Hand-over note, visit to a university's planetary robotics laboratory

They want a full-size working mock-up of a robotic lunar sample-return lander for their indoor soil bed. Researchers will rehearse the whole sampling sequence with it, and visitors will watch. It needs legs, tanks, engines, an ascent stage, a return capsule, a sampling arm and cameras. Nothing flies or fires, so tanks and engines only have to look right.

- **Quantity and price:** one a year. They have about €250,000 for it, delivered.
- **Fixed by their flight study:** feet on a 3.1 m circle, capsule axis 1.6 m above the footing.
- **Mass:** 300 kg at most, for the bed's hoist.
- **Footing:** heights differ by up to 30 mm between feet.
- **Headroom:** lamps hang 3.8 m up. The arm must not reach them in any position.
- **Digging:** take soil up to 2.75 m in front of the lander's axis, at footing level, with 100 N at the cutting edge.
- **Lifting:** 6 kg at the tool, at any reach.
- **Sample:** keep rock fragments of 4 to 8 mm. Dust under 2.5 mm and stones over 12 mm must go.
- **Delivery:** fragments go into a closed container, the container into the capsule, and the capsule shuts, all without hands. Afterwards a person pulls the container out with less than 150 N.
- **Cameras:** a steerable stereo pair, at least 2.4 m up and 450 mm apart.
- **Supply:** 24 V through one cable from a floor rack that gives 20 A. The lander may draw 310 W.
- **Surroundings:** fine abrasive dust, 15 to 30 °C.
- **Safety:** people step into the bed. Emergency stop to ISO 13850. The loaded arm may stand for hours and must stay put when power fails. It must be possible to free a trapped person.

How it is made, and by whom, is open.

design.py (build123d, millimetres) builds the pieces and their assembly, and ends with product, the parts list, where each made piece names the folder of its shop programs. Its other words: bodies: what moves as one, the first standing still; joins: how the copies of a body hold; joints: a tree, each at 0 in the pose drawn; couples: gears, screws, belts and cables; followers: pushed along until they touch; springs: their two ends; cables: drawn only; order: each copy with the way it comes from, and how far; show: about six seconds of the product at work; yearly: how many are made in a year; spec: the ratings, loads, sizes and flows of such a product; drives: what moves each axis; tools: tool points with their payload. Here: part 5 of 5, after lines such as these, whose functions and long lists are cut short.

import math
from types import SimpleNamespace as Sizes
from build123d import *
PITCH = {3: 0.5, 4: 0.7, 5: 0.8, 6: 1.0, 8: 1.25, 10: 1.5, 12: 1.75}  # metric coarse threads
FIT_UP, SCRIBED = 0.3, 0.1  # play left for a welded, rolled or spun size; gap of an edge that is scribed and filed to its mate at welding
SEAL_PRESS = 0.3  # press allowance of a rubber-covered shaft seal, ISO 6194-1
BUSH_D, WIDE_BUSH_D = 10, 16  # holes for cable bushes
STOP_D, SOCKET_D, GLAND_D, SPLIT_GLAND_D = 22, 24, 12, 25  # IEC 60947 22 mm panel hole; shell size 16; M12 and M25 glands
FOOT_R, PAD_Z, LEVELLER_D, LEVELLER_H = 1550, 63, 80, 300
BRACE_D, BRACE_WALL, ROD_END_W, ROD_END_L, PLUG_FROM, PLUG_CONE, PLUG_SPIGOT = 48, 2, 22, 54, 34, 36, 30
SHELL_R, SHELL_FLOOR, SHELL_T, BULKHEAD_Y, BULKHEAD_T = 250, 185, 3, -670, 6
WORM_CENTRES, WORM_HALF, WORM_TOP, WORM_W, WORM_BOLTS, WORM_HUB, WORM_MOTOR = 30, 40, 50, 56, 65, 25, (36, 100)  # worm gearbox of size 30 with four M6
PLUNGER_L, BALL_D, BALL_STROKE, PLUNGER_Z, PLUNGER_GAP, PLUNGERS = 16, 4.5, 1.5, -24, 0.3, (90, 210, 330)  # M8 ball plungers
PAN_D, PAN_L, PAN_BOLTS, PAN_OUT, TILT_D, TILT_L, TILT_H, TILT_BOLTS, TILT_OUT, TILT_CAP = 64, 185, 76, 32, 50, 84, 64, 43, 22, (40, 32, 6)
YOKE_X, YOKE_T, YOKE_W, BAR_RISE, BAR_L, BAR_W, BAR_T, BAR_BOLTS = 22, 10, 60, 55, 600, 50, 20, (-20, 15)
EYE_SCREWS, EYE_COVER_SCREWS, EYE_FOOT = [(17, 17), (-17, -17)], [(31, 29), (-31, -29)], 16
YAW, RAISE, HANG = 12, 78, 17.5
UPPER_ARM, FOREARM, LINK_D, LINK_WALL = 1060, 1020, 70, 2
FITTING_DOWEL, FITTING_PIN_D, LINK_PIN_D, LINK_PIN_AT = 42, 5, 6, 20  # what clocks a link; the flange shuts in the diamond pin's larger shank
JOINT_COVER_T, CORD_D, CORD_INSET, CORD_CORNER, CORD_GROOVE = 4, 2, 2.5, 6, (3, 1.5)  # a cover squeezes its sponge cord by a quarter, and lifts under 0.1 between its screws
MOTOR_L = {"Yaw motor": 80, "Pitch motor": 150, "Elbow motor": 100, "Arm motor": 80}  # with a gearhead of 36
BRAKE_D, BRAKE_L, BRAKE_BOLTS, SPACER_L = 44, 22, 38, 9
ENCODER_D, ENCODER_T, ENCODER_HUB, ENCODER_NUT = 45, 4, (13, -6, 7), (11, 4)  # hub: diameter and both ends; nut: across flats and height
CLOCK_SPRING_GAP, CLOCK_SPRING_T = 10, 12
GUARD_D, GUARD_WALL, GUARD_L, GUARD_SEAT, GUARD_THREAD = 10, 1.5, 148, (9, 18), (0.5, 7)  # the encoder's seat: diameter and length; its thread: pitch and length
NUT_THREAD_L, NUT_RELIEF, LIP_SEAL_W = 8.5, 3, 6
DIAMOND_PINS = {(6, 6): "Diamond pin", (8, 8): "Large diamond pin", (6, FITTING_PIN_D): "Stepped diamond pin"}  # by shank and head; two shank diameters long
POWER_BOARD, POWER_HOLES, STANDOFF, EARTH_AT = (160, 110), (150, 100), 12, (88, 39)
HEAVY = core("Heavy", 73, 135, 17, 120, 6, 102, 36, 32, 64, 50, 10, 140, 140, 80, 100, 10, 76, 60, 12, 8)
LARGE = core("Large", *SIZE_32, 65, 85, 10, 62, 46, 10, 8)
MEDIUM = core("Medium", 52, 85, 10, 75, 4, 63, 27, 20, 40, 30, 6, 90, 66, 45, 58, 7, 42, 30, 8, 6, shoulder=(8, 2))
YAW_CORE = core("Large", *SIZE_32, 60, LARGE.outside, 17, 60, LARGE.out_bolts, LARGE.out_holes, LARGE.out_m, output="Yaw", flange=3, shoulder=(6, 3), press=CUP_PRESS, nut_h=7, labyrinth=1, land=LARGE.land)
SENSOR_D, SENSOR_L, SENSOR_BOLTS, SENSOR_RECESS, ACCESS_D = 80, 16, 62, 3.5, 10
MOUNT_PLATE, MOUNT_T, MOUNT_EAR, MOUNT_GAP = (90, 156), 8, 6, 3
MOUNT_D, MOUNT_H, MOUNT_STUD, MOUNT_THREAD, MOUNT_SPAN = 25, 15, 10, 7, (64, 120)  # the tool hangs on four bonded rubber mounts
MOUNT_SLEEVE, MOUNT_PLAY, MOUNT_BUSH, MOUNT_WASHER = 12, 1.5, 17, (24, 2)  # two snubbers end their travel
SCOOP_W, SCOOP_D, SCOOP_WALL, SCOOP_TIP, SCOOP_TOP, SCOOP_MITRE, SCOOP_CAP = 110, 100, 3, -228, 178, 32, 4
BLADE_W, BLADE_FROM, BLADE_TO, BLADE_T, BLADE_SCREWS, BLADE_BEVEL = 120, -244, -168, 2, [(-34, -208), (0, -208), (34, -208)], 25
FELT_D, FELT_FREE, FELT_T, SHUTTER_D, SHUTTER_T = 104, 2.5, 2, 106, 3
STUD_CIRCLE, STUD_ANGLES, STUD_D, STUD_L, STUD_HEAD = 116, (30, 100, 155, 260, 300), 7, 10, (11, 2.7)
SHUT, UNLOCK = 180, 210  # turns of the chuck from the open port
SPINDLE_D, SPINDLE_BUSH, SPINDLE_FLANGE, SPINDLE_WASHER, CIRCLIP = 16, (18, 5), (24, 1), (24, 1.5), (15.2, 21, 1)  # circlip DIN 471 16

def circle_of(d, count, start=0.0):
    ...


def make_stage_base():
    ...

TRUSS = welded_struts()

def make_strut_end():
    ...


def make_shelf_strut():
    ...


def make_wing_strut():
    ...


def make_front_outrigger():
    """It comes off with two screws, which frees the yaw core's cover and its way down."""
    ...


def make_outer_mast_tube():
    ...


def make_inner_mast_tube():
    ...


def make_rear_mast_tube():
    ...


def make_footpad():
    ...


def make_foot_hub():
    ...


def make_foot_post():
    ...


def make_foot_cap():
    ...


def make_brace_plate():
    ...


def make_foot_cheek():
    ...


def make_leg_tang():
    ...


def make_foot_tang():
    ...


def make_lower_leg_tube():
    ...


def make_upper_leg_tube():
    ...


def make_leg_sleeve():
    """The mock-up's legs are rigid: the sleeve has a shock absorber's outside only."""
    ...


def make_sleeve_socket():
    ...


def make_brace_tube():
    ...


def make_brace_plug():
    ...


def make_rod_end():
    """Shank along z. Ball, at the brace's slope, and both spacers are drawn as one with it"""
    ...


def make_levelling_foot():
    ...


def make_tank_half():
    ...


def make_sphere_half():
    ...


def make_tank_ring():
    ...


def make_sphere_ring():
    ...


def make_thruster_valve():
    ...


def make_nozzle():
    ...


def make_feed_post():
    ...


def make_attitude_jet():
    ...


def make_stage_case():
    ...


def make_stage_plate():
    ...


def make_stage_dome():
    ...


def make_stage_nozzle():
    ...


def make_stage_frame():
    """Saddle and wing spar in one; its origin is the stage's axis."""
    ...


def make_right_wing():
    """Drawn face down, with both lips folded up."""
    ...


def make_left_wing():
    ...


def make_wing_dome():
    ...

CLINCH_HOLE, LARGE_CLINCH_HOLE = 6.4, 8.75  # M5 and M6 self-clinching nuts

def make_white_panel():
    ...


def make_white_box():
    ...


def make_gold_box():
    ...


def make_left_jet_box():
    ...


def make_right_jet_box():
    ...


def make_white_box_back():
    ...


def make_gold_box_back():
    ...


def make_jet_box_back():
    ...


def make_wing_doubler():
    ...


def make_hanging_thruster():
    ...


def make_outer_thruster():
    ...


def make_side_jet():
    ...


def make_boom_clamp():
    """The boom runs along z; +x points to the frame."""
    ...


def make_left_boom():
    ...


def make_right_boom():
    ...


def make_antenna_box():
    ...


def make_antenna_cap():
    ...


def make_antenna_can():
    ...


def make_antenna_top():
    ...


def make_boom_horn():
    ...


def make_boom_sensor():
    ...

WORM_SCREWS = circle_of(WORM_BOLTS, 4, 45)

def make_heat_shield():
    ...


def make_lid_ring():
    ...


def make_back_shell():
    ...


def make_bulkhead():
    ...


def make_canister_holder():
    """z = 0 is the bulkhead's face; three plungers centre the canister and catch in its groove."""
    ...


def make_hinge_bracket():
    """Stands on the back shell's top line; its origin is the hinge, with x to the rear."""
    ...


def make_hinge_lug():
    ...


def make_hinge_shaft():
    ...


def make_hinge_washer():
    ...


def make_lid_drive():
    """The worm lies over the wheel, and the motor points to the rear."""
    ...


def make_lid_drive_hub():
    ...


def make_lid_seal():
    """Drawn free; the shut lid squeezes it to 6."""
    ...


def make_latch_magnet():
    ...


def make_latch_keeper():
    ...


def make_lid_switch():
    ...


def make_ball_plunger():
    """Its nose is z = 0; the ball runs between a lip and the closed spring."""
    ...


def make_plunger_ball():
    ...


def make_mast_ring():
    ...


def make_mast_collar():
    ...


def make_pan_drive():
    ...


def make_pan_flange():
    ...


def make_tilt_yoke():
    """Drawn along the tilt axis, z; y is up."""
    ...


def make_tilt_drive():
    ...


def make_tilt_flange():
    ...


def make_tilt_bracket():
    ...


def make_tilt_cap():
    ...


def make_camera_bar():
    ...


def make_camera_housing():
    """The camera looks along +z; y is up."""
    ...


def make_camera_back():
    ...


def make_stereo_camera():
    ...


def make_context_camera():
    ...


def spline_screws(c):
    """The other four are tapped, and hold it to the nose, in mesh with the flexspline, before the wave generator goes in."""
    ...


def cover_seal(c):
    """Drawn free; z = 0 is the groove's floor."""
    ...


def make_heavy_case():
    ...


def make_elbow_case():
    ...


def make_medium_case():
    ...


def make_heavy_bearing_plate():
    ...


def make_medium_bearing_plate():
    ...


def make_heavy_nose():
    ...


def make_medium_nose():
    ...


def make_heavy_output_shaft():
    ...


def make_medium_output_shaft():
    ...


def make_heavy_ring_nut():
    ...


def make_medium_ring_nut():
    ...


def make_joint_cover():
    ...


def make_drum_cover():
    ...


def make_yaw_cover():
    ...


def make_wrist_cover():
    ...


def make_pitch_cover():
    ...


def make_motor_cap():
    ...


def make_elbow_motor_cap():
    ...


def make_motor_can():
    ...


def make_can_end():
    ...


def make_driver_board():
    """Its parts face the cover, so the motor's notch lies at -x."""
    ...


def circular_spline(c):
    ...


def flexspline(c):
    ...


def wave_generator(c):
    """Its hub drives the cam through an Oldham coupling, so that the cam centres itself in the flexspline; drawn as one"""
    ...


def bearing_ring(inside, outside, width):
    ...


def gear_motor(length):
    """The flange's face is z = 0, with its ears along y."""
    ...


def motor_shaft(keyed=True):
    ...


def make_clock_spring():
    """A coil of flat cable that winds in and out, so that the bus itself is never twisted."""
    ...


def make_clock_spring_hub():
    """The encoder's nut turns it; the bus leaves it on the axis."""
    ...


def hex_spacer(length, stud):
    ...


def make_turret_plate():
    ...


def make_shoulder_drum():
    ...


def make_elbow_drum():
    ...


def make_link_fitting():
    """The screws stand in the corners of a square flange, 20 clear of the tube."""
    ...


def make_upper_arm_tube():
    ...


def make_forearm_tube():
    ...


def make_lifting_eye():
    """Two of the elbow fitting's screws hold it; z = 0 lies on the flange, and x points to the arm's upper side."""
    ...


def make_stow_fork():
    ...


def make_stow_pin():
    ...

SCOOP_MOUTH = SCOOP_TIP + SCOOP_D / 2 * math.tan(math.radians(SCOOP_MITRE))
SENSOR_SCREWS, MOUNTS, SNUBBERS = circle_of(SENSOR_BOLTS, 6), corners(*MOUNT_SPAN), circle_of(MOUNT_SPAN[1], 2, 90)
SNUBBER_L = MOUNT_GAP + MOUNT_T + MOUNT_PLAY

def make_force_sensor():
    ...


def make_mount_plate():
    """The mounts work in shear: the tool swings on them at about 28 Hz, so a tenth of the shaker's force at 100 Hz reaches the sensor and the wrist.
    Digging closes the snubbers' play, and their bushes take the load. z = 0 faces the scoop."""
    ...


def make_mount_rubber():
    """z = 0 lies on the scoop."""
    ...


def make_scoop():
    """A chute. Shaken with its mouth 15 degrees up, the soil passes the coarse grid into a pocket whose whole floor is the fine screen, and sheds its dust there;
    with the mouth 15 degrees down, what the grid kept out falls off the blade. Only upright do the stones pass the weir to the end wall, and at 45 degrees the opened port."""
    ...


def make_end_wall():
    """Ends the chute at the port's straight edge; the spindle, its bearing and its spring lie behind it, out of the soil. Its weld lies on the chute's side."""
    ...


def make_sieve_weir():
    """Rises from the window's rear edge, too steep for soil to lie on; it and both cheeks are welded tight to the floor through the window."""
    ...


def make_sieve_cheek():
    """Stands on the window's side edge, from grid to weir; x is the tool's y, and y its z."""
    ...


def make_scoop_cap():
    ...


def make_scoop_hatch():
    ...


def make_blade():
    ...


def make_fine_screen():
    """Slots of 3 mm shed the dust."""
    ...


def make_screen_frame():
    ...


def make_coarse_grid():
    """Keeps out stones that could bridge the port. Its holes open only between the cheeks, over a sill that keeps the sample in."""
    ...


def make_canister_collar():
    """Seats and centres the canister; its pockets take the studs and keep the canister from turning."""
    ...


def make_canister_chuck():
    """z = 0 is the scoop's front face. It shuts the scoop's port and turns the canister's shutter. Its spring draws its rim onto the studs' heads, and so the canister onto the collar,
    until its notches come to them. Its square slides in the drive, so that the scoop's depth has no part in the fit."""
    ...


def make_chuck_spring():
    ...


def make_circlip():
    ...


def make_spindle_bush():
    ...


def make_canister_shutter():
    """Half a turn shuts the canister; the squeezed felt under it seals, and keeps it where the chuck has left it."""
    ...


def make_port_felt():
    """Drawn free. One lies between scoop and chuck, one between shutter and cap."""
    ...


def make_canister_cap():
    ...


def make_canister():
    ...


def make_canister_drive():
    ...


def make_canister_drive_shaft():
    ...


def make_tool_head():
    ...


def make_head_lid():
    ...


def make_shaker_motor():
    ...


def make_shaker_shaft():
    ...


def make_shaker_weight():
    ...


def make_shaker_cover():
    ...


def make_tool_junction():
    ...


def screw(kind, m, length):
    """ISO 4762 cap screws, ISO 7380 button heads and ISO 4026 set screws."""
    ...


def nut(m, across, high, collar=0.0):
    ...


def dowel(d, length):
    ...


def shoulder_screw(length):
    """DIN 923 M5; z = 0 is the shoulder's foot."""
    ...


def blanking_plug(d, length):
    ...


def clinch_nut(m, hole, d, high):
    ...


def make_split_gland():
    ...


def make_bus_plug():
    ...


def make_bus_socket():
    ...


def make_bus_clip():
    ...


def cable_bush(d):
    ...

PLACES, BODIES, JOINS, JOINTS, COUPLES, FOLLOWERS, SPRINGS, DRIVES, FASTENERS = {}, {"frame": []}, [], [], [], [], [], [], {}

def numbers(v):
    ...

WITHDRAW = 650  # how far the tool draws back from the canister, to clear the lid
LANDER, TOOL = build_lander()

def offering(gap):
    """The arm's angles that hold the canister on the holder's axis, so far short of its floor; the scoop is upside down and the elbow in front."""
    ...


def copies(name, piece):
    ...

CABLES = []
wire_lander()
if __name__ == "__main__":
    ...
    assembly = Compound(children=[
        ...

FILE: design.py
        *copies("Encoder nut", nut(GUARD_SEAT[0], *ENCODER_NUT)),  # Encoder nut
        *copies("Driver board", make_driver_board()),  # Driver board
        *copies("Clock spring spacer", hex_spacer(CLOCK_SPRING_GAP, 10)),  # Clock spring spacer
        *copies("Clock spring", make_clock_spring()),  # Clock spring
        *copies("Clock spring hub", make_clock_spring_hub()),  # Clock spring hub
        *copies("Yaw cover", make_yaw_cover()),  # Yaw cover
        *copies("Motor cap", make_motor_cap()),  # Motor cap
        *copies("Large cover seal", cover_seal(LARGE)),  # Large cover seal
        *copies("Split gland", make_split_gland()),  # Split gland
        *copies("Shelf strut", make_shelf_strut()),  # Shelf strut
        *copies("Front outrigger", make_front_outrigger()),  # Front outrigger
        *copies("Strut end", make_strut_end()),  # Strut end
        *copies("Strut nut", nut(8, 13, 6.8, 2.4)),  # Strut nut
        *copies("Sleeve socket", make_sleeve_socket()),  # Sleeve socket
        *copies("Lower leg tube", make_lower_leg_tube()),  # Lower leg tube
        *copies("Foot tang", make_foot_tang()),  # Foot tang
        *copies("Leg sleeve", make_leg_sleeve()),  # Leg sleeve
        *copies("Upper leg tube", make_upper_leg_tube()),  # Upper leg tube
        *copies("Leg tang", make_leg_tang()),  # Leg tang
        *copies("Pin nut", nut(12, 18, 10.8, 3.6)),  # Pin nut
        *copies("Foot hub", make_foot_hub()),  # Foot hub
        *copies("Foot post", make_foot_post()),  # Foot post
        *copies("Foot cap", make_foot_cap()),  # Foot cap
        *copies("Brace plate", make_brace_plate()),  # Brace plate
        *copies("Foot cheek", make_foot_cheek()),  # Foot cheek
        *copies("Footpad", make_footpad()),  # Footpad
        *copies("Levelling foot", make_levelling_foot()),  # Levelling foot
        *copies("Foot nut", nut(16, 24, 14.8)),  # Foot nut
        *copies("Brace tube", make_brace_tube()),  # Brace tube
        *copies("Brace plug", make_brace_plug()),  # Brace plug
        *copies("Rod end", make_rod_end()),  # Rod end
        *copies("Lock nut", nut(12, 18, 6)),  # Lock nut
        *copies("Tank ring", make_tank_ring()),  # Tank ring
        *copies("Tank half", make_tank_half()),  # Tank half
        *copies("Sphere ring", make_sphere_ring()),  # Sphere ring
        *copies("Sphere half", make_sphere_half()),  # Sphere half
        *copies("Stage base", make_stage_base()),  # Stage base
        *copies("Stage frame", make_stage_frame()),  # Stage frame
        *copies("Stage case", make_stage_case()),  # Stage case
        *copies("Stage plate", make_stage_plate()),  # Stage plate
        *copies("Stage dome", make_stage_dome()),  # Stage dome
        *copies("Stage nozzle", make_stage_nozzle()),  # Stage nozzle
        *copies("Right wing", make_right_wing()),  # Right wing
        *copies("Wing dome", make_wing_dome()),  # Wing dome
        *copies("Wing doubler", make_wing_doubler()),  # Wing doubler
        *copies("Left wing", make_left_wing()),  # Left wing
        *copies("Wide cable bush", cable_bush(WIDE_BUSH_D)),  # Wide cable bush
        *copies("Wing strut", make_wing_strut()),  # Wing strut
        *copies("White box", make_white_box()),  # White box
        *copies("Clinch nut", clinch_nut(5, CLINCH_HOLE, 8.7, 2)),  # Clinch nut
        *copies("White box back", make_white_box_back()),  # White box back
        *copies("Gold box", make_gold_box()),  # Gold box
        *copies("Gold box back", make_gold_box_back()),  # Gold box back
        *copies("Right jet box", make_right_jet_box()),  # Right jet box
        *copies("Jet box back", make_jet_box_back()),  # Jet box back
        *copies("Boom clamp", make_boom_clamp()),  # Boom clamp
        *copies("Hanging thruster", make_hanging_thruster()),  # Hanging thruster
        *copies("Outer thruster", make_outer_thruster()),  # Outer thruster
        *copies("Side jet", make_side_jet()),  # Side jet
        *copies("Right boom", make_right_boom()),  # Right boom
        *copies("Boom sensor", make_boom_sensor()),  # Boom sensor
        *copies("Boom horn", make_boom_horn()),  # Boom horn
        *copies("White panel", make_white_panel()),  # White panel
        *copies("Left jet box", make_left_jet_box()),  # Left jet box
        *copies("Left boom", make_left_boom()),  # Left boom
        *copies("Antenna box", make_antenna_box()),  # Antenna box
        *copies("Antenna cap", make_antenna_cap()),  # Antenna cap
        *copies("Antenna can", make_antenna_can()),  # Antenna can
        *copies("Antenna top", make_antenna_top()),  # Antenna top
        *copies("Back shell", make_back_shell()),  # Back shell
        *copies("Hinge bracket", make_hinge_bracket()),  # Hinge bracket
        *copies("Bulkhead", make_bulkhead()),  # Bulkhead
        *copies("Cable bush", cable_bush(BUSH_D)),  # Cable bush
        *copies("Blanking plug", blanking_plug(WIDE_BUSH_D, BULKHEAD_T)),  # Blanking plug
        *copies("Latch magnet", make_latch_magnet()),  # Latch magnet
        *copies("Lid switch", make_lid_switch()),  # Lid switch
        *copies("Lid seal", make_lid_seal()),  # Lid seal
        *copies("Canister holder", make_canister_holder()),  # Canister holder
        *copies("Ball plunger", make_ball_plunger()),  # Ball plunger
        *copies("Plunger ball", make_plunger_ball()),  # Plunger ball
        *copies("Lid drive", make_lid_drive()),  # Lid drive
        *copies("Lid drive hub", make_lid_drive_hub()),  # Lid drive hub
        *copies("Lid ring", make_lid_ring()),  # Lid ring
        *copies("Heat shield", make_heat_shield()),  # Heat shield
        *copies("Hinge lug", make_hinge_lug()),  # Hinge lug
        *copies("Latch keeper", make_latch_keeper()),  # Latch keeper
        *copies("Hinge shaft", make_hinge_shaft()),  # Hinge shaft
        *copies("Hinge washer", make_hinge_washer()),  # Hinge washer
        *copies("Mast ring", make_mast_ring()),  # Mast ring
        *copies("Outer mast tube", make_outer_mast_tube()),  # Outer mast tube
        *copies("Rear mast tube", make_rear_mast_tube()),  # Rear mast tube
        *copies("Inner mast tube", make_inner_mast_tube()),  # Inner mast tube
        *copies("Mast collar", make_mast_collar()),  # Mast collar
        *copies("Pan drive", make_pan_drive()),  # Pan drive
        *copies("Pan flange", make_pan_flange()),  # Pan flange
        *copies("Tilt yoke", make_tilt_yoke()),  # Tilt yoke
        *copies("Tilt drive", make_tilt_drive()),  # Tilt drive
        *copies("Tilt flange", make_tilt_flange()),  # Tilt flange
        *copies("Tilt bracket", make_tilt_bracket()),  # Tilt bracket
        *copies("Tilt cap", make_tilt_cap()),  # Tilt cap
        *copies("Camera bar", make_camera_bar()),  # Camera bar
        *copies("Camera housing", make_camera_housing()),  # Camera housing
        *copies("Stereo camera", make_stereo_camera()),  # Stereo camera
        *copies("Camera back", make_camera_back()),  # Camera back
        *copies("Context camera", make_context_camera()),  # Context camera
        *copies("Turret plate", make_turret_plate()),  # Turret plate
        *copies("Heavy case", make_heavy_case()),  # Heavy case
        *copies("Heavy bearing plate", make_heavy_bearing_plate()),  # Heavy bearing plate
        *copies("Heavy wave generator", wave_generator(HEAVY)),  # Heavy wave generator
        *copies("Heavy circular spline", circular_spline(HEAVY)),  # Heavy circular spline
        *copies("Heavy nose", make_heavy_nose()),  # Heavy nose
        *copies("Heavy bearing outer", bearing_ring(HEAVY.land + 1.2, HEAVY.outside, HEAVY.wide)),  # Heavy bearing outer
        *copies("Heavy bearing inner", bearing_ring(HEAVY.bore, HEAVY.land + 1, HEAVY.wide)),  # Heavy bearing inner
        *copies("Heavy output shaft", make_heavy_output_shaft()),  # Heavy output shaft
        *copies("Heavy ring nut", make_heavy_ring_nut()),  # Heavy ring nut
        *copies("Heavy seal", bearing_ring(HEAVY.land, HEAVY.outside + SEAL_PRESS, LIP_SEAL_W)),  # Heavy seal
        *copies("Heavy flexspline", flexspline(HEAVY)),  # Heavy flexspline
        *copies("Pitch motor", gear_motor(MOTOR_L["Pitch motor"])),  # Pitch motor
        *copies("Pitch motor shaft", motor_shaft()),  # Pitch motor shaft
        *copies("Pitch cover", make_pitch_cover()),  # Pitch cover
        *copies("Motor can", make_motor_can()),  # Motor can
        *copies("Can end", make_can_end()),  # Can end
        *copies("Heavy cover seal", cover_seal(HEAVY)),  # Heavy cover seal
        *copies("Bus plug", make_bus_plug()),  # Bus plug
        *copies("Bus socket", make_bus_socket()),  # Bus socket
        *copies("Bus clip", make_bus_clip()),  # Bus clip
        *copies("Shoulder drum", make_shoulder_drum()),  # Shoulder drum
        *copies("Joint cover", make_joint_cover()),  # Joint cover
        *copies("Medium cover seal", cover_seal(MEDIUM)),  # Medium cover seal
        *copies("Upper arm tube", make_upper_arm_tube()),  # Upper arm tube
        *copies("Link fitting", make_link_fitting()),  # Link fitting
        *copies("Elbow fitting", make_link_fitting()),  # Elbow fitting
        *copies("Link pin", dowel(LINK_PIN_D + 0.04, LINK_D)),  # Link pin
        *copies("Elbow case", make_elbow_case()),  # Elbow case
        *copies("Lifting eye", make_lifting_eye()),  # Lifting eye
        *copies("Elbow motor", gear_motor(MOTOR_L["Elbow motor"])),  # Elbow motor
        *copies("Elbow motor shaft", motor_shaft()),  # Elbow motor shaft
        *copies("Elbow cover", make_yaw_cover()),  # Elbow cover
        *copies("Elbow motor cap", make_elbow_motor_cap()),  # Elbow motor cap
        *copies("Medium case", make_medium_case()),  # Medium case
        *copies("Medium bearing plate", make_medium_bearing_plate()),  # Medium bearing plate
        *copies("Medium wave generator", wave_generator(MEDIUM)),  # Medium wave generator
        *copies("Medium circular spline", circular_spline(MEDIUM)),  # Medium circular spline
        *copies("Medium nose", make_medium_nose()),  # Medium nose
        *copies("Medium bearing outer", bearing_ring(MEDIUM.land + 1.2, MEDIUM.outside, MEDIUM.wide)),  # Medium bearing outer
        *copies("Medium bearing inner", bearing_ring(MEDIUM.bore, MEDIUM.land + 1, MEDIUM.wide)),  # Medium bearing inner
        *copies("Medium output shaft", make_medium_output_shaft()),  # Medium output shaft
        *copies("Medium ring nut", make_medium_ring_nut()),  # Medium ring nut
        *copies("Medium seal", bearing_ring(MEDIUM.land, MEDIUM.outside + SEAL_PRESS, LIP_SEAL_W)),  # Medium seal
        *copies("Medium flexspline", flexspline(MEDIUM)),  # Medium flexspline
        *copies("Arm motor", gear_motor(MOTOR_L["Arm motor"])),  # Arm motor
        *copies("Arm motor shaft", motor_shaft(keyed=False)),  # Arm motor shaft
        *copies("Wrist cover", make_wrist_cover()),  # Wrist cover
        *copies("Elbow drum", make_elbow_drum()),  # Elbow drum
        *copies("Drum cover", make_drum_cover()),  # Drum cover
        *copies("Stow fork", make_stow_fork()),  # Stow fork
        *copies("Stow pin", make_stow_pin()),  # Stow pin
        *copies("Forearm tube", make_forearm_tube()),  # Forearm tube
        *copies("Force sensor", make_force_sensor()),  # Force sensor
        *copies("Scoop", make_scoop()),  # Scoop
        *copies("End wall", make_end_wall()),  # End wall
        *copies("Sieve weir", make_sieve_weir()),  # Sieve weir
        *copies("Sieve cheek", make_sieve_cheek()),  # Sieve cheek
        *copies("Scoop cap", make_scoop_cap()),  # Scoop cap
        *copies("Tool head", make_tool_head()),  # Tool head
        *copies("Large clinch nut", clinch_nut(6, LARGE_CLINCH_HOLE, 11, 4)),  # Large clinch nut
        *copies("Mount sleeve", bearing_ring(6.2, MOUNT_SLEEVE, SNUBBER_L)),  # Mount sleeve
        *copies("Mount rubber", make_mount_rubber()),  # Mount rubber
        *copies("Mount plate", make_mount_plate()),  # Mount plate
        *copies("Mount bush", bearing_ring(MOUNT_SLEEVE + 2 * MOUNT_PLAY, MOUNT_BUSH + 0.06, MOUNT_T)),  # Mount bush
        *copies("Mount washer", bearing_ring(6.4, *MOUNT_WASHER)),  # Mount washer
        *copies("Access plug", blanking_plug(ACCESS_D, SCOOP_WALL)),  # Access plug
        *copies("Scoop hatch", make_scoop_hatch()),  # Scoop hatch
        *copies("Coarse grid", make_coarse_grid()),  # Coarse grid
        *copies("Scoop nut", nut(5, 8, 4.7, 1.5)),  # Scoop nut
        *copies("Blade", make_blade()),  # Blade
        *copies("Fine screen", make_fine_screen()),  # Fine screen
        *copies("Screen frame", make_screen_frame()),  # Screen frame
        *copies("Spindle bush", make_spindle_bush()),  # Spindle bush
        *copies("Port felt", make_port_felt()),  # Port felt
        *copies("Canister collar", make_canister_collar()),  # Canister collar
        *copies("Canister drive", make_canister_drive()),  # Canister drive
        *copies("Canister drive shaft", make_canister_drive_shaft()),  # Canister drive shaft
        *copies("Canister chuck", make_canister_chuck()),  # Canister chuck
        *copies("Chuck spring", make_chuck_spring()),  # Chuck spring
        *copies("Spindle washer", bearing_ring(SPINDLE_D + 0.1, *SPINDLE_WASHER)),  # Spindle washer
        *copies("Circlip", make_circlip()),  # Circlip
        *copies("Canister cap", make_canister_cap()),  # Canister cap
        *copies("Canister shutter", make_canister_shutter()),  # Canister shutter
        *copies("Shutter screw", shoulder_screw(FELT_T + SHUTTER_T)),  # Shutter screw
        *copies("Drive pin", dowel(6, 10)),  # Drive pin
        *copies("Bayonet stud", shoulder_screw(STUD_L)),  # Bayonet stud
        *copies("Canister", make_canister()),  # Canister
        *copies("Shaker motor", make_shaker_motor()),  # Shaker motor
        *copies("Shaker shaft", make_shaker_shaft()),  # Shaker shaft
        *copies("Shaker weight", make_shaker_weight()),  # Shaker weight
        *copies("Shaker cover", make_shaker_cover()),  # Shaker cover
        *copies("Tool junction", make_tool_junction()),  # Tool junction
        *copies("Head lid", make_head_lid()),  # Head lid
        *copies("Feed post", make_feed_post()),  # Feed post
        *copies("Thruster valve", make_thruster_valve()),  # Thruster valve
        *copies("Nozzle", make_nozzle()),  # Nozzle
        *copies("Attitude jet", make_attitude_jet()),  # Attitude jet
        *copies("Button screw M3x6", screw("Button", 3, 6)),  # Button screw M3x6
        *copies("Button screw M3x8", screw("Button", 3, 8)),  # Button screw M3x8
        *copies("Button screw M3x10", screw("Button", 3, 10)),  # Button screw M3x10
        *copies("Button screw M3x16", screw("Button", 3, 16)),  # Button screw M3x16
        *copies("Button screw M5x10", screw("Button", 5, 10)),  # Button screw M5x10
        *copies("Button screw M5x12", screw("Button", 5, 12)),  # Button screw M5x12
        *copies("Cap screw M3x6", screw("Cap", 3, 6)),  # Cap screw M3x6
        *copies("Cap screw M3x10", screw("Cap", 3, 10)),  # Cap screw M3x10
        *copies("Cap screw M3x12", screw("Cap", 3, 12)),  # Cap screw M3x12
        *copies("Cap screw M3x20", screw("Cap", 3, 20)),  # Cap screw M3x20
        *copies("Cap screw M3x22", screw("Cap", 3, 22)),  # Cap screw M3x22
        *copies("Cap screw M4x12", screw("Cap", 4, 12)),  # Cap screw M4x12
        *copies("Cap screw M4x16", screw("Cap", 4, 16)),  # Cap screw M4x16
        *copies("Cap screw M4x20", screw("Cap", 4, 20)),  # Cap screw M4x20
        *copies("Cap screw M4x40", screw("Cap", 4, 40)),  # Cap screw M4x40
        *copies("Cap screw M5x10", screw("Cap", 5, 10)),  # Cap screw M5x10
        *copies("Cap screw M5x12", screw("Cap", 5, 12)),  # Cap screw M5x12
        *copies("Cap screw M5x25", screw("Cap", 5, 25)),  # Cap screw M5x25
        *copies("Cap screw M5x30", screw("Cap", 5, 30)),  # Cap screw M5x30
        *copies("Cap screw M5x45", screw("Cap", 5, 45)),  # Cap screw M5x45
        *copies("Cap screw M6x12", screw("Cap", 6, 12)),  # Cap screw M6x12
        *copies("Cap screw M6x16", screw("Cap", 6, 16)),  # Cap screw M6x16
        *copies("Cap screw M6x18", screw("Cap", 6, 18)),  # Cap screw M6x18
        *copies("Cap screw M6x25", screw("Cap", 6, 25)),  # Cap screw M6x25
        *copies("Cap screw M6x50", screw("Cap", 6, 50)),  # Cap screw M6x50
        *copies("Cap screw M8x12", screw("Cap", 8, 12)),  # Cap screw M8x12
        *copies("Cap screw M8x16", screw("Cap", 8, 16)),  # Cap screw M8x16
        *copies("Cap screw M8x20", screw("Cap", 8, 20)),  # Cap screw M8x20
        *copies("Cap screw M8x25", screw("Cap", 8, 25)),  # Cap screw M8x25
        *copies("Cap screw M8x30", screw("Cap", 8, 30)),  # Cap screw M8x30
        *copies("Cap screw M8x45", screw("Cap", 8, 45)),  # Cap screw M8x45
        *copies("Cap screw M8x50", screw("Cap", 8, 50)),  # Cap screw M8x50
        *copies("Cap screw M8x180", screw("Cap", 8, 180)),  # Cap screw M8x180
        *copies("Cap screw M10x20", screw("Cap", 10, 20)),  # Cap screw M10x20
        *copies("Cap screw M12x35", screw("Cap", 12, 35)),  # Cap screw M12x35
        *copies("Cap screw M12x55", screw("Cap", 12, 55)),  # Cap screw M12x55
        *copies("Cap screw M12x70", screw("Cap", 12, 70)),  # Cap screw M12x70
        *copies("Set screw M3x5", screw("Set", 3, 5)),  # Set screw M3x5
        *copies("Set screw M4x4", screw("Set", 4, 4)),  # Set screw M4x4
        *copies("Set screw M6x10", screw("Set", 6, 10)),  # Set screw M6x10
    ])

AL, SHEET, HARD = "aluminium 6061-T6", "aluminium 5052-H32", "aluminium 7075-T6"
SILVER, PALE, GREY, DARK, WHITE, BLACK, TAN, GOLD = "#b9bcc0 paint", "#d2d4da paint", "#8b8e94 paint", "#77756f paint", "#f4f4f2 paint", "#1d1d1f paint", "#b5aa86 paint", "gold"
MADE = [  # material, finish, pieces
    (SHEET, SILVER, ["Floor ring", "Lower cone", "Upper cone", "Barrel", "Middle deck", "Top ring", "Stiffener", "Mast gusset", "Lug", "Clevis lug", "Jet arm", "Stop tab", "Box flange", "Box lid"]),
    (SHEET, GREY, ["Stage base", "Stage frame", "Stage case", "Stage plate", "Stage dome", "Stage nozzle", "Left wing", "Right wing", "Wing doubler", "Yaw cover", "Joint cover", "Wrist cover"]),
    (SHEET, DARK, ["Drum cover"]),
    (SHEET, PALE, ["Nozzle", "Left jet box", "Right jet box", "Jet box back", "Pitch cover", "Can end", "Scoop cap", "End wall", "Sieve weir", "Sieve cheek", "Scoop hatch", "Screen frame"]),
    (SHEET, WHITE, ["White panel", "White box", "White box back", "Wing dome", "Heat shield", "Lid ring", "Back shell", "Bulkhead", "Hinge bracket", "Hinge lug"]),
    (SHEET, GOLD, ["Tank half", "Tank ring", "Sphere half", "Sphere ring", "Footpad", "Foot hub", "Foot cap", "Brace plate", "Foot cheek", "Block cap", "Gold box", "Gold box back", "Antenna cap", "Antenna top"]),
    (SHEET, BLACK, ["Camera back", "Stow fork"]),
    (SHEET, "aluminium", ["Canister shutter"]),
    (AL, SILVER, [*TRUSS, "Leg gusset", "Tank post", "Sphere post", "Wing strut", "Front outrigger", "Strut end", "Feed post", "Backing plate", "Turret plate", "Boom clamp", "Elbow drum", "Scoop", "Power box"]),
    (AL, PALE, ["Lower leg tube", "Upper leg tube", "Leg sleeve", "Sleeve socket", "Leg tang", "Foot tang", "Brace tube", "Brace plug", "Left boom", "Right boom", "Boom horn", "Boom sensor", "Motor can", "Link fitting", "Tool head", "Head lid"]),
    (AL, GREY, ["Upper arm tube", "Forearm tube", "Thruster valve", "Attitude jet", "Hanging thruster", "Outer thruster", "Side jet", "Motor cap", "Heavy case", "Large case", "Shoulder drum", "Heavy nose", "Large nose", "Yaw nose", "Medium nose"]),
    (AL, DARK, ["Shelf strut", "Elbow case", "Elbow motor cap", "Medium case", "Valve box"]),
    (AL, GOLD, ["Foot post", "Thruster block", "Antenna box", "Antenna can", "Tilt yoke", "Tilt bracket", "Tilt cap"]),
    (AL, BLACK, ["Outer mast tube", "Rear mast tube", "Inner mast tube", "Mast collar", "Camera bar", "Camera housing", "Stow pin"]),
    (AL, TAN, ["Shelf"]),
    (AL, WHITE, ["Mast ring"]),
    (AL, "aluminium", ["Heavy bearing plate", "Large bearing plate", "Medium bearing plate", "Mount plate", "Canister", "Canister cap", "Canister holder", "Lifting eye"]),
    (HARD, "aluminium", ["Heavy output shaft", "Large output shaft", "Yaw output shaft", "Medium output shaft", "Canister chuck"]),
    ("stainless steel 304", "stainless steel", ["Heavy ring nut", "Large ring nut", "Yaw ring nut", "Medium ring nut", "Guard tube", "Blade", "Fine screen", "Coarse grid", "Hinge washer", "Shaker weight"]),
    ("alloy steel 42CrMo4", "blackened steel", ["Input gear", "Motor pinion", "Keyed pinion"]),
    ("spring steel", "blackened steel", ["Chuck spring"]),
    ("steel C45", "zinc steel", ["Hinge shaft"]),
    ("steel DC01", "zinc steel", ["Latch keeper"]),
    ("felt", "grey felt", ["Port felt"]),
    ("rubber EPDM", "black rubber", ["Box gasket"]),
    ("acetal (POM)", "white plastic", ["Canister collar", "Shaker cover"]),
    ("FR4", "green", ["Driver board", "Power board"]),
]


def thread(male, d, start, end, pitch=None):
    return {"male": male, "d": d, "pitch": pitch or PITCH[d], "from": list(start), "to": list(end)}


def tapped(points, d, z0, z1):
    return [thread(False, d, (*p, z0), (*p, z1)) for p in points]


def on_axis(male, d, z0, z1, pitch=None):
    return [thread(male, d, (0, 0, z0), (0, 0, z1), pitch)]


def bought(name, grams, finish="steel", material="steel", threads=()):
    return {"bought": name, "grams": grams, "finish": finish, "material": material, **({"threads": threads} if threads else {})}


def pair(fixed, moving, name, grams, finish, threads=((), ())):
    return {fixed: bought(name, grams[0], finish, threads=threads[0]), moving: bought(name, grams[1], threads=threads[1])}


def core_parts(c, size, grams, bearing):
    wave = f"strain wave reducer component set, size {size}, 100:1, high torque, with Oldham hub"
    return {f"{c.name} circular spline": bought(wave, grams[0], threads=tapped(spline_screws(c), c.m, 0, -c.width)), f"{c.name} flexspline": bought(wave, grams[1]), f"{c.name} wave generator": bought(wave, grams[2]),
            **pair(f"{c.name} bearing outer", f"{c.name} bearing inner", f"angular-contact ball bearing {bearing}, {c.bore} x {c.outside} x {c.wide}", grams[3:], "steel"),
            f"{c.name} seal": bought(f"rubber-covered lip seal {c.land} x {c.outside} x 6, low friction", 8, "black rubber", "rubber"),
            f"{c.name} cover seal": bought(f"closed-cell silicone sponge cord {CORD_D} mm, spliced to a ring", 0.7, "black rubber", "silicone")}


PIECES = {name: {"folder": name.lower().replace(" ", "_"), "material": material, "finish": finish} for material, finish, names in MADE for name in names}
for c in (HEAVY, LARGE, YAW_CORE, MEDIUM):
    PIECES[f"{c.output} output shaft"]["threads"] = on_axis(True, c.thread, c.threaded, c.end, 1.5)
    PIECES[f"{c.output} ring nut"]["threads"] = on_axis(False, c.thread, 0, c.nut_h, 1.5)
PIECES |= {f"Rear {name.lower()}": {**PIECES[name], "finish": SILVER} for name in ("Thruster block", "Block cap")}  # painted with the body; the front block is then sprayed gold
PIECES |= {name: {**PIECES[like], "finish": DARK} for name, like in (("Elbow fitting", "Link fitting"), ("Elbow cover", "Yaw cover"))}
PIECES["Guard tube"]["threads"] = on_axis(True, GUARD_SEAT[0], 0, GUARD_THREAD[1], GUARD_THREAD[0])
# Cap screws are class 12.9, button heads 10.9, zinc flake. Every screw, stud, plunger and ring nut without a lock nut is set with medium thread locker.
PIECES |= {name: {"bought": f"{ {'Cap': 'ISO4762', 'Button': 'ISO7380', 'Set': 'ISO4026'}[kind]} M{m}x{length}", "finish": "zinc steel"} for name, (kind, m, length) in FASTENERS.items()}
PIECES |= {name: {"bought": standard} for name, standard in {
    "Pin nut": "ISO7040 M12", "Lock nut": "ISO4035 M12", "Foot nut": "ISO4032 M16", "Strut nut": "ISO7040 M8", "Scoop nut": "ISO7040 M5", "Gland nut": "ISO4035 M12x1.5", "Cable gland": "GLAND M12", "Clinch nut": "CLINCH M5", "Large clinch nut": "CLINCH M6",
    "Large dowel": "ISO2338 8x16", "Drive pin": "ISO2338 6x10", "Input bearing outer": "BEARING 6802", "Input bearing inner": "BEARING 6802",
    "Pinion bearing outer": "BEARING 6801", "Pinion bearing inner": "BEARING 6801"}.items()}
PIECES |= {
    **core_parts(HEAVY, 40, (840, 195, 640, 85, 65), 71816),
    **core_parts(LARGE, 32, (430, 130, 330, 75, 55), 71813),
    **core_parts(MEDIUM, 25, (190, 70, 160, 23, 17), 71809),
    **pair("Yaw bearing outer", "Yaw bearing inner", f"tapered roller bearing 32912, {YAW_CORE.bore} x {YAW_CORE.outside} x {YAW_CORE.wide}, static rating 70 kN or more", (85, 200), "steel"),
    **pair("Yaw motor", "Yaw motor shaft", "brushless gear motor 24 V 25 W, 50 mN m, 32 x 80, Hall sensors, planetary 28:1, keyed shaft", (320, 6), "black paint"),
    **pair("Pitch motor", "Pitch motor shaft", "brushless gear motor 24 V 40 W, 32 mm long frame, Hall sensors, power-off brake 0.1 N m, planetary 28:1, keyed shaft", (490, 6), "black paint"),
    **pair("Elbow motor", "Elbow motor shaft", "brushless gear motor 24 V 35 W, 70 mN m, 32 x 100, Hall sensors, planetary 14:1, keyed shaft", (400, 6), "black paint"),
    **pair("Arm motor", "Arm motor shaft", "brushless gear motor 24 V 25 W, 50 mN m, 32 x 80, Hall sensors, planetary 14:1", (320, 6), "black paint"),
    **pair("Brake", "Brake rotor", "power-off magnetic tooth brake 24 V 8 W, 4.5 N m, 15 mm D-bore", (170, 25), "blackened steel"),
    **pair("Encoder", "Encoder rotor", "hollow-shaft encoder 5 V with its own bearing, 17 bit absolute, SPI, 9 mm bore", (22, 7), "black plastic"),
    **pair("Clock spring", "Clock spring hub", "flat-cable clock spring 45 x 12, 10 ways of 5 A, one turn each way, with plugged leads", (22, 5), "black plastic"),
    **pair("Pan drive", "Pan flange", "geared servo actuator 24 V 20 W, 11 N m peak, 5 rated, with brake, output encoder, end switches, CAN driver and slip ring", (1100, 100), "#d8c99a paint", ((), tapped(circle_of(PAN_OUT, 4, 45), 4, 13, 3))),
    **pair("Tilt drive", "Tilt flange", "compact geared servo actuator 24 V 15 W, 11 N m peak, 5 rated, with brake, output encoder, end switches and CAN driver", (480, 60), GOLD,
           (tapped(circle_of(TILT_BOLTS, 4, 45), 3, 0, -8), tapped(circle_of(TILT_OUT, 4, 45), 3, YOKE_T + 2, YOKE_T - 6))),
    **pair("Lid drive", "Lid drive hub", "self-locking worm gear actuator 24 V 10 W, 20 N m, 30 mm centres, 50:1 behind a gear motor, 12 mm square bore, with hand-wind hexagon, encoder and CAN driver", (1400, 250), "#8b8e94 paint",
           (tapped(WORM_SCREWS, 6, WORM_W / 2, WORM_W / 2 - 12), ())),
    **pair("Canister drive", "Canister drive shaft", "geared servo actuator 24 V 5 W, 21 N m, with brake, output encoder and CAN driver", (680, 50), "#8b8e94 paint"),
    **pair("Shaker motor", "Shaker shaft", "brushless vibrator motor 24 V 20 W, 6000 rpm, bearings for 200 N, driver built in", (155, 4), "black paint", (tapped([(11, 0), (-11, 0)], 3, 0, -7), ())),
    "Levelling foot": bought(f"levelling foot M16 x {LEVELLER_H}, base {LEVELLER_D} with non-slip pad, 20 kN", 760, "zinc steel", threads=on_axis(True, 16, 30, LEVELLER_H, 2)),
    "Rod end": bought("male rod end M12, ISO 12240-4 series K, with two spacers of 3 mm", 95, threads=on_axis(True, 12, 20, ROD_END_L)),
    "Brake stud": bought("hexagon spacer M3 x 9 on a threaded rod M3 x 31", 3, threads=on_axis(True, 3, -18, -28) + on_axis(False, 3, SPACER_L, SPACER_L - 6)),  # two standard parts drawn as one
    "Board spacer": bought("hexagon spacer M3 x 12, male-female", 3, "brass", "brass", on_axis(True, 3, 0, -6) + on_axis(False, 3, STANDOFF, STANDOFF - 6)),
    "Clock spring spacer": bought("hexagon spacer M3 x 10, male-female, with a stud of 10", 2.5, "brass", "brass", on_axis(True, 3, 0, -10) + on_axis(False, 3, CLOCK_SPRING_GAP, CLOCK_SPRING_GAP - 6)),
    "Encoder nut": bought("panel nut M9 x 0.5, 11 across flats", 1.4, "stainless steel", threads=on_axis(False, GUARD_SEAT[0], 0, ENCODER_NUT[1], GUARD_THREAD[0])),
    "Force sensor": bought("six-axis force and torque sensor 80 x 16, 1000 N, 100 N m, with overload stops for 300 N m, 24 V, CAN, bus socket in its centre", 260, DARK, "aluminium", tapped(SENSOR_SCREWS, 5, SENSOR_L, SENSOR_L - 10)),
    "Mount rubber": bought("bonded rubber mount 25 x 15, M6 stud and M6 thread, 55 Shore A, 35 N/mm in shear and 200 in compression", 24, "black rubber", "rubber",
                           on_axis(True, 6, 0, -MOUNT_STUD) + on_axis(False, 6, MOUNT_H, MOUNT_H - MOUNT_THREAD)),
    "Mount sleeve": bought("spacer sleeve 12 x 6.2 x 12.5", 8, "stainless steel"),
    "Mount washer": bought("large washer 6.4 x 24 x 2", 6.6, "stainless steel"),
    "Mount bush": bought("polymer plain bearing 15 x 17 x 8", 0.6, "grey plastic", "acetal (POM)"),
    "Spindle bush": bought("flanged polymer plain bearing 16 x 18 x 5, flange 24 x 1", 0.7, "grey plastic", "acetal (POM)"),
    "Spindle washer": bought("hardened support washer 16 x 24 x 1.5", 2.9),
    "Circlip": {**bought("circlip DIN 471 16 x 1", 1, "blackened steel", "spring steel"), "flexible": True},

    "Bus plug": bought("keyed micro circular push-in plug, 6.4 mm, 10 contacts of 3 A", 2, "black plastic", "PBT-GF30"),
    "Bus socket": bought("keyed micro circular cable socket, 8 mm, 10 contacts of 3 A", 3, "black plastic", "PBT-GF30"),
    "Bus clip": bought("P-clip 8 mm, for an M3 screw", 0.5, "white plastic", "PA6"),
    "Split gland": bought("split cable gland M25 x 1.5 for a plugged lead of 5 mm", 16, "black plastic", "PA6", on_axis(True, SPLIT_GLAND_D, 0, -10, 1.5)),
    "Tool junction": bought("CAN output module 24 V 2 A with keyed sockets and the bus's terminator, IP67", 35, "#6a6a70 plastic", "PBT-GF30"),
    "Stereo camera": bought("machine-vision camera 24 V 3 W, Ethernet, with 36 mm lens", 160, "#c9ccd2 paint", "aluminium", tapped(EYE_SCREWS, 3, 0, -6)),
    "Context camera": bought("compact camera 24 V 2 W, with lens and three-port Ethernet switch", 120, "black paint", "aluminium", tapped([(EYE_FOOT, 0), (-EYE_FOOT, 0)], 4, 0, 8)),
    "Latch magnet": bought("permanent holding magnet 120 N, released by 24 V 4 W, body M24 x 1.5", 130, threads=on_axis(True, 24, 0, -34, 1.5)),
    "Lid switch": bought("inductive proximity switch 24 V, M12 x 1, 4 mm on all metals", 25, threads=on_axis(True, 12, 0, -40, 1)),
    "Lid seal": bought("open-cell PU foam dust seal ring 480 x 8 x 8.5, 3 kPa", 4, "black rubber", "foam"),
    **pair("Ball plunger", "Plunger ball", "spring ball plunger M8 x 16, ball 4.5, stroke 1.5, 18 to 31 N", (3.6, 0.4), "stainless steel", (on_axis(True, 8, 0, -PLUNGER_L), ())),
    "Bayonet stud": bought("shoulder screw DIN 923 M5 x 10", 6, "stainless steel", threads=on_axis(True, 5, 0, -7)),
    "Shutter screw": bought("shoulder screw DIN 923 M5 x 5", 4.5, "stainless steel", threads=on_axis(True, 5, 0, -7)),
    **{name: bought(f"hardened diamond locating pin {d} x {2 * d}, shank r6, head {head} f7", grams) for ((d, head), name), grams in zip(DIAMOND_PINS.items(), (2.2, 5.3, 2))},
    "Link pin": bought(f"grooved pin ISO 8740 {LINK_PIN_D} x {LINK_D}", 15.5, "stainless steel"),
    "Blanking plug": bought("push-in blanking plug for a 16 mm hole", 1.5, "black rubber", "rubber"),
    "Access plug": bought("push-in blanking plug for a 10 mm hole", 0.5, "black rubber", "rubber"),
    "Cable bush": bought("push-in cable bush for a 10 mm hole", 0.3, "black rubber", "rubber"),
    "Wide cable bush": bought("push-in cable bush for a 16 mm hole", 0.5, "black rubber", "rubber"),
    "Stop button": bought("emergency stop button 22 mm, two break contacts, 24 V 3 A", 60, "red plastic", "PA6", on_axis(True, STOP_D, 0, -14, 1.5)),
    "Stop button nut": bought("panel nut M22 x 1.5", 4, "black plastic", "PA6", on_axis(False, STOP_D, 0, 6, 1.5)),
    "Tether socket": bought("keyed circular panel socket, shell size 16, 26 contacts of 7.5 A", 55, "aluminium", "aluminium", on_axis(True, SOCKET_D, 0, -14, 1)),
    "Socket nut": bought("panel nut M24 x 1", 6, "aluminium", "aluminium", on_axis(False, SOCKET_D, 0, 5, 1)),
}

product = {
    "name": "Lunar sample-return lander, full-size test-bed mock-up",
    "yearly": 1,
    "pieces": PIECES,
    "bodies": BODIES,
    "joins": JOINS,
    "joints": JOINTS,
    "couples": COUPLES,
    "followers": FOLLOWERS,
    "springs": SPRINGS,
    # Torque = motor x planetary x 4 x 100 x 0.54, or the strain-wave set's limit for average torque if that is lower. The rated load at full level reach stays under every rated torque.
    "drives": DRIVES,
    "tools": [{"on": "Scoop-1", "at": numbers(TOOL.point(0, 0, SCOOP_MOUTH)), "payload_kg": 6}],
    # Rails: 24 V 20 A from the floor rack, by three pairs of the tether socket's contacts and the supply cable to the power board; its earth pin to the screw in the power box.
    #   Motor rail: main fuse F1 15 A, two poles each of the force-guided relays K1 and K2 in series, soft start Q2. From it the arm (F3 10 A, 8.4 A peak), mast and capsule (F4 3 A, 2.1 A).
    #   Brake rail: F5 2 A (1.4 A), straight from the supply through poles of its own in K1 and K2. Nothing joins it to the motor rail, so a motor that the arm drives can't feed a brake.
    #   Logic rail: F2 2 A, always on, through a diode that keeps the release key's battery from feeding a dead supply; each driver board makes 5 V and 3.3 V from it. Ethernet: the blue cable. All else from the rack: the signal cable.
    # Stop: both contacts of the stop button (yellow cable) lie in series with those of a second button on the rack's console, in the two channels of its safety relay, which holds K1 and K2.
    #   It starts again only by its reset button, and only if break contacts of K1 and K2, which touch no rail, show that neither is welded. Either relay drops all brakes, whatever the boards do.
    #   To free someone, a hold-to-run key on the console feeds the brake rail (F6 2 A) and, through a diode, the logic rail from a 24 V 7 Ah battery in the rack, and the boards let go one joint at a time, as a selector on the same battery tells them over CAN. R9 then loads the dead motor rail, so that the arm sinks
    #   at about 1 degree a second, and stops when the key is let go. The lid is wound open at its drive's hexagon.
    # Arm bus: ten thin-wall ETFE cores of 0.34 mm2, each 1.1 across, 4.7 over their braid (motor rail 3, ground 3, logic, brakes, CAN 2), 2.8 A a core at most. It runs from the power board
    #   to the yaw, pitch, elbow and wrist boards in a chain, then to force sensor and tool junction. Each clock spring's lead ends in a slim plug that passes the guard tube, and meets its socket
    #   under the pitch cover, under a drum's cover or in the force sensor. The lead from that socket ends in a 10-way Micro-Fit plug, which passes the link and the next case's flat.
    #   So the arm's leads are made up on the bench, and each core, link and clock spring parts at a plug. Only in the power box are contacts housed after threading.
    #   Each board: motor 2.2 A peak at most, with Hall sensors (bridge U1, 2.5 A, black lead), brake 0.33 A (Q1, grey lead), encoder 5 V (SPI, grey lead). The pitch motor's own brake, 0.1 A, shares Q1 and its plug.
    #   Tool junction: shaker 0.85 A (switched output, black lead) and canister drive 0.3 A with its own brake, encoder and driver (white lead).
    # Mast cable (motor and logic rails, CAN, Ethernet, 1.8 A): pan drive and its slip ring, tilt drive, context camera, both stereo cameras.
    # Capsule: lid drive 0.5 A (motor rail and CAN; it stops and backs off at an obstacle), latch 0.17 A (Q1 of the power board), lid switch (logic rail, input at the rack), a cable each.
    # CAN runs at 250 kbit/s between terminators in the rack and in the tool junction; mast and lid are stubs of under 4 m.
    "cables": CABLES,
    "order": LANDER.steps,
    "show": [
        {"move": {"camera pan": -25, "camera tilt": 25, "shoulder yaw": -30, "shoulder pitch": 55, "elbow": 90, "wrist": 20, "canister turn": SHUT}, "seconds": 0.8},
        {"move": {"shoulder pitch": 70}, "seconds": 0.3},
        {"move": {"wrist": -70}, "seconds": 0.4},
        {"move": {"shoulder pitch": 55, "wrist": -140, "shaker": 720}, "seconds": 0.3},
        {"move": {"shoulder pitch": 50, "wrist": -130, "shaker": 2160}, "seconds": 0.4},
        {"move": {"wrist": -115, "shaker": 2880}, "seconds": 0.2},
        {"move": {"elbow": 38, "wrist": -168, "shaker": 3600}, "seconds": 0.5},
        {"move": {"elbow": 83}, "seconds": 0.3},
        {"move": {"canister turn": 0, "shaker": 4320}, "seconds": 0.3},
        {"move": {"canister turn": SHUT, "shaker": 5040}, "seconds": 0.3},
        {"move": {"camera pan": -60, "shoulder yaw": -YAW, "shoulder pitch": 90, "elbow": 294, "wrist": -24}, "seconds": 0.9},
        {"move": {"lid": 110}, "seconds": 0.4},
        {"move": offering(150), "seconds": 0.5},
        *({"move": offering(gap), "seconds": 0.06, "steady": True} for gap in (100, 75, 50, 25, FIT_UP)),
        {"move": {"canister turn": UNLOCK}, "seconds": 0.2},
        *({"move": {**offering(FIT_UP + gap), "canister release": gap}, "seconds": 0.03, "steady": True} for gap in range(25, WITHDRAW + 1, 25)),
        {"move": {"lid": 0}, "seconds": 0.5},
    ],
    "spec": {"grams": 260000, "volts": 24, "watts": 310,
             "loads": [{"on": "Blade-1", "newtons": 100, "way": [0, -1, 0], "at": numbers(TOOL.point(0, -SCOOP_D / 2, BLADE_FROM))}]},
}
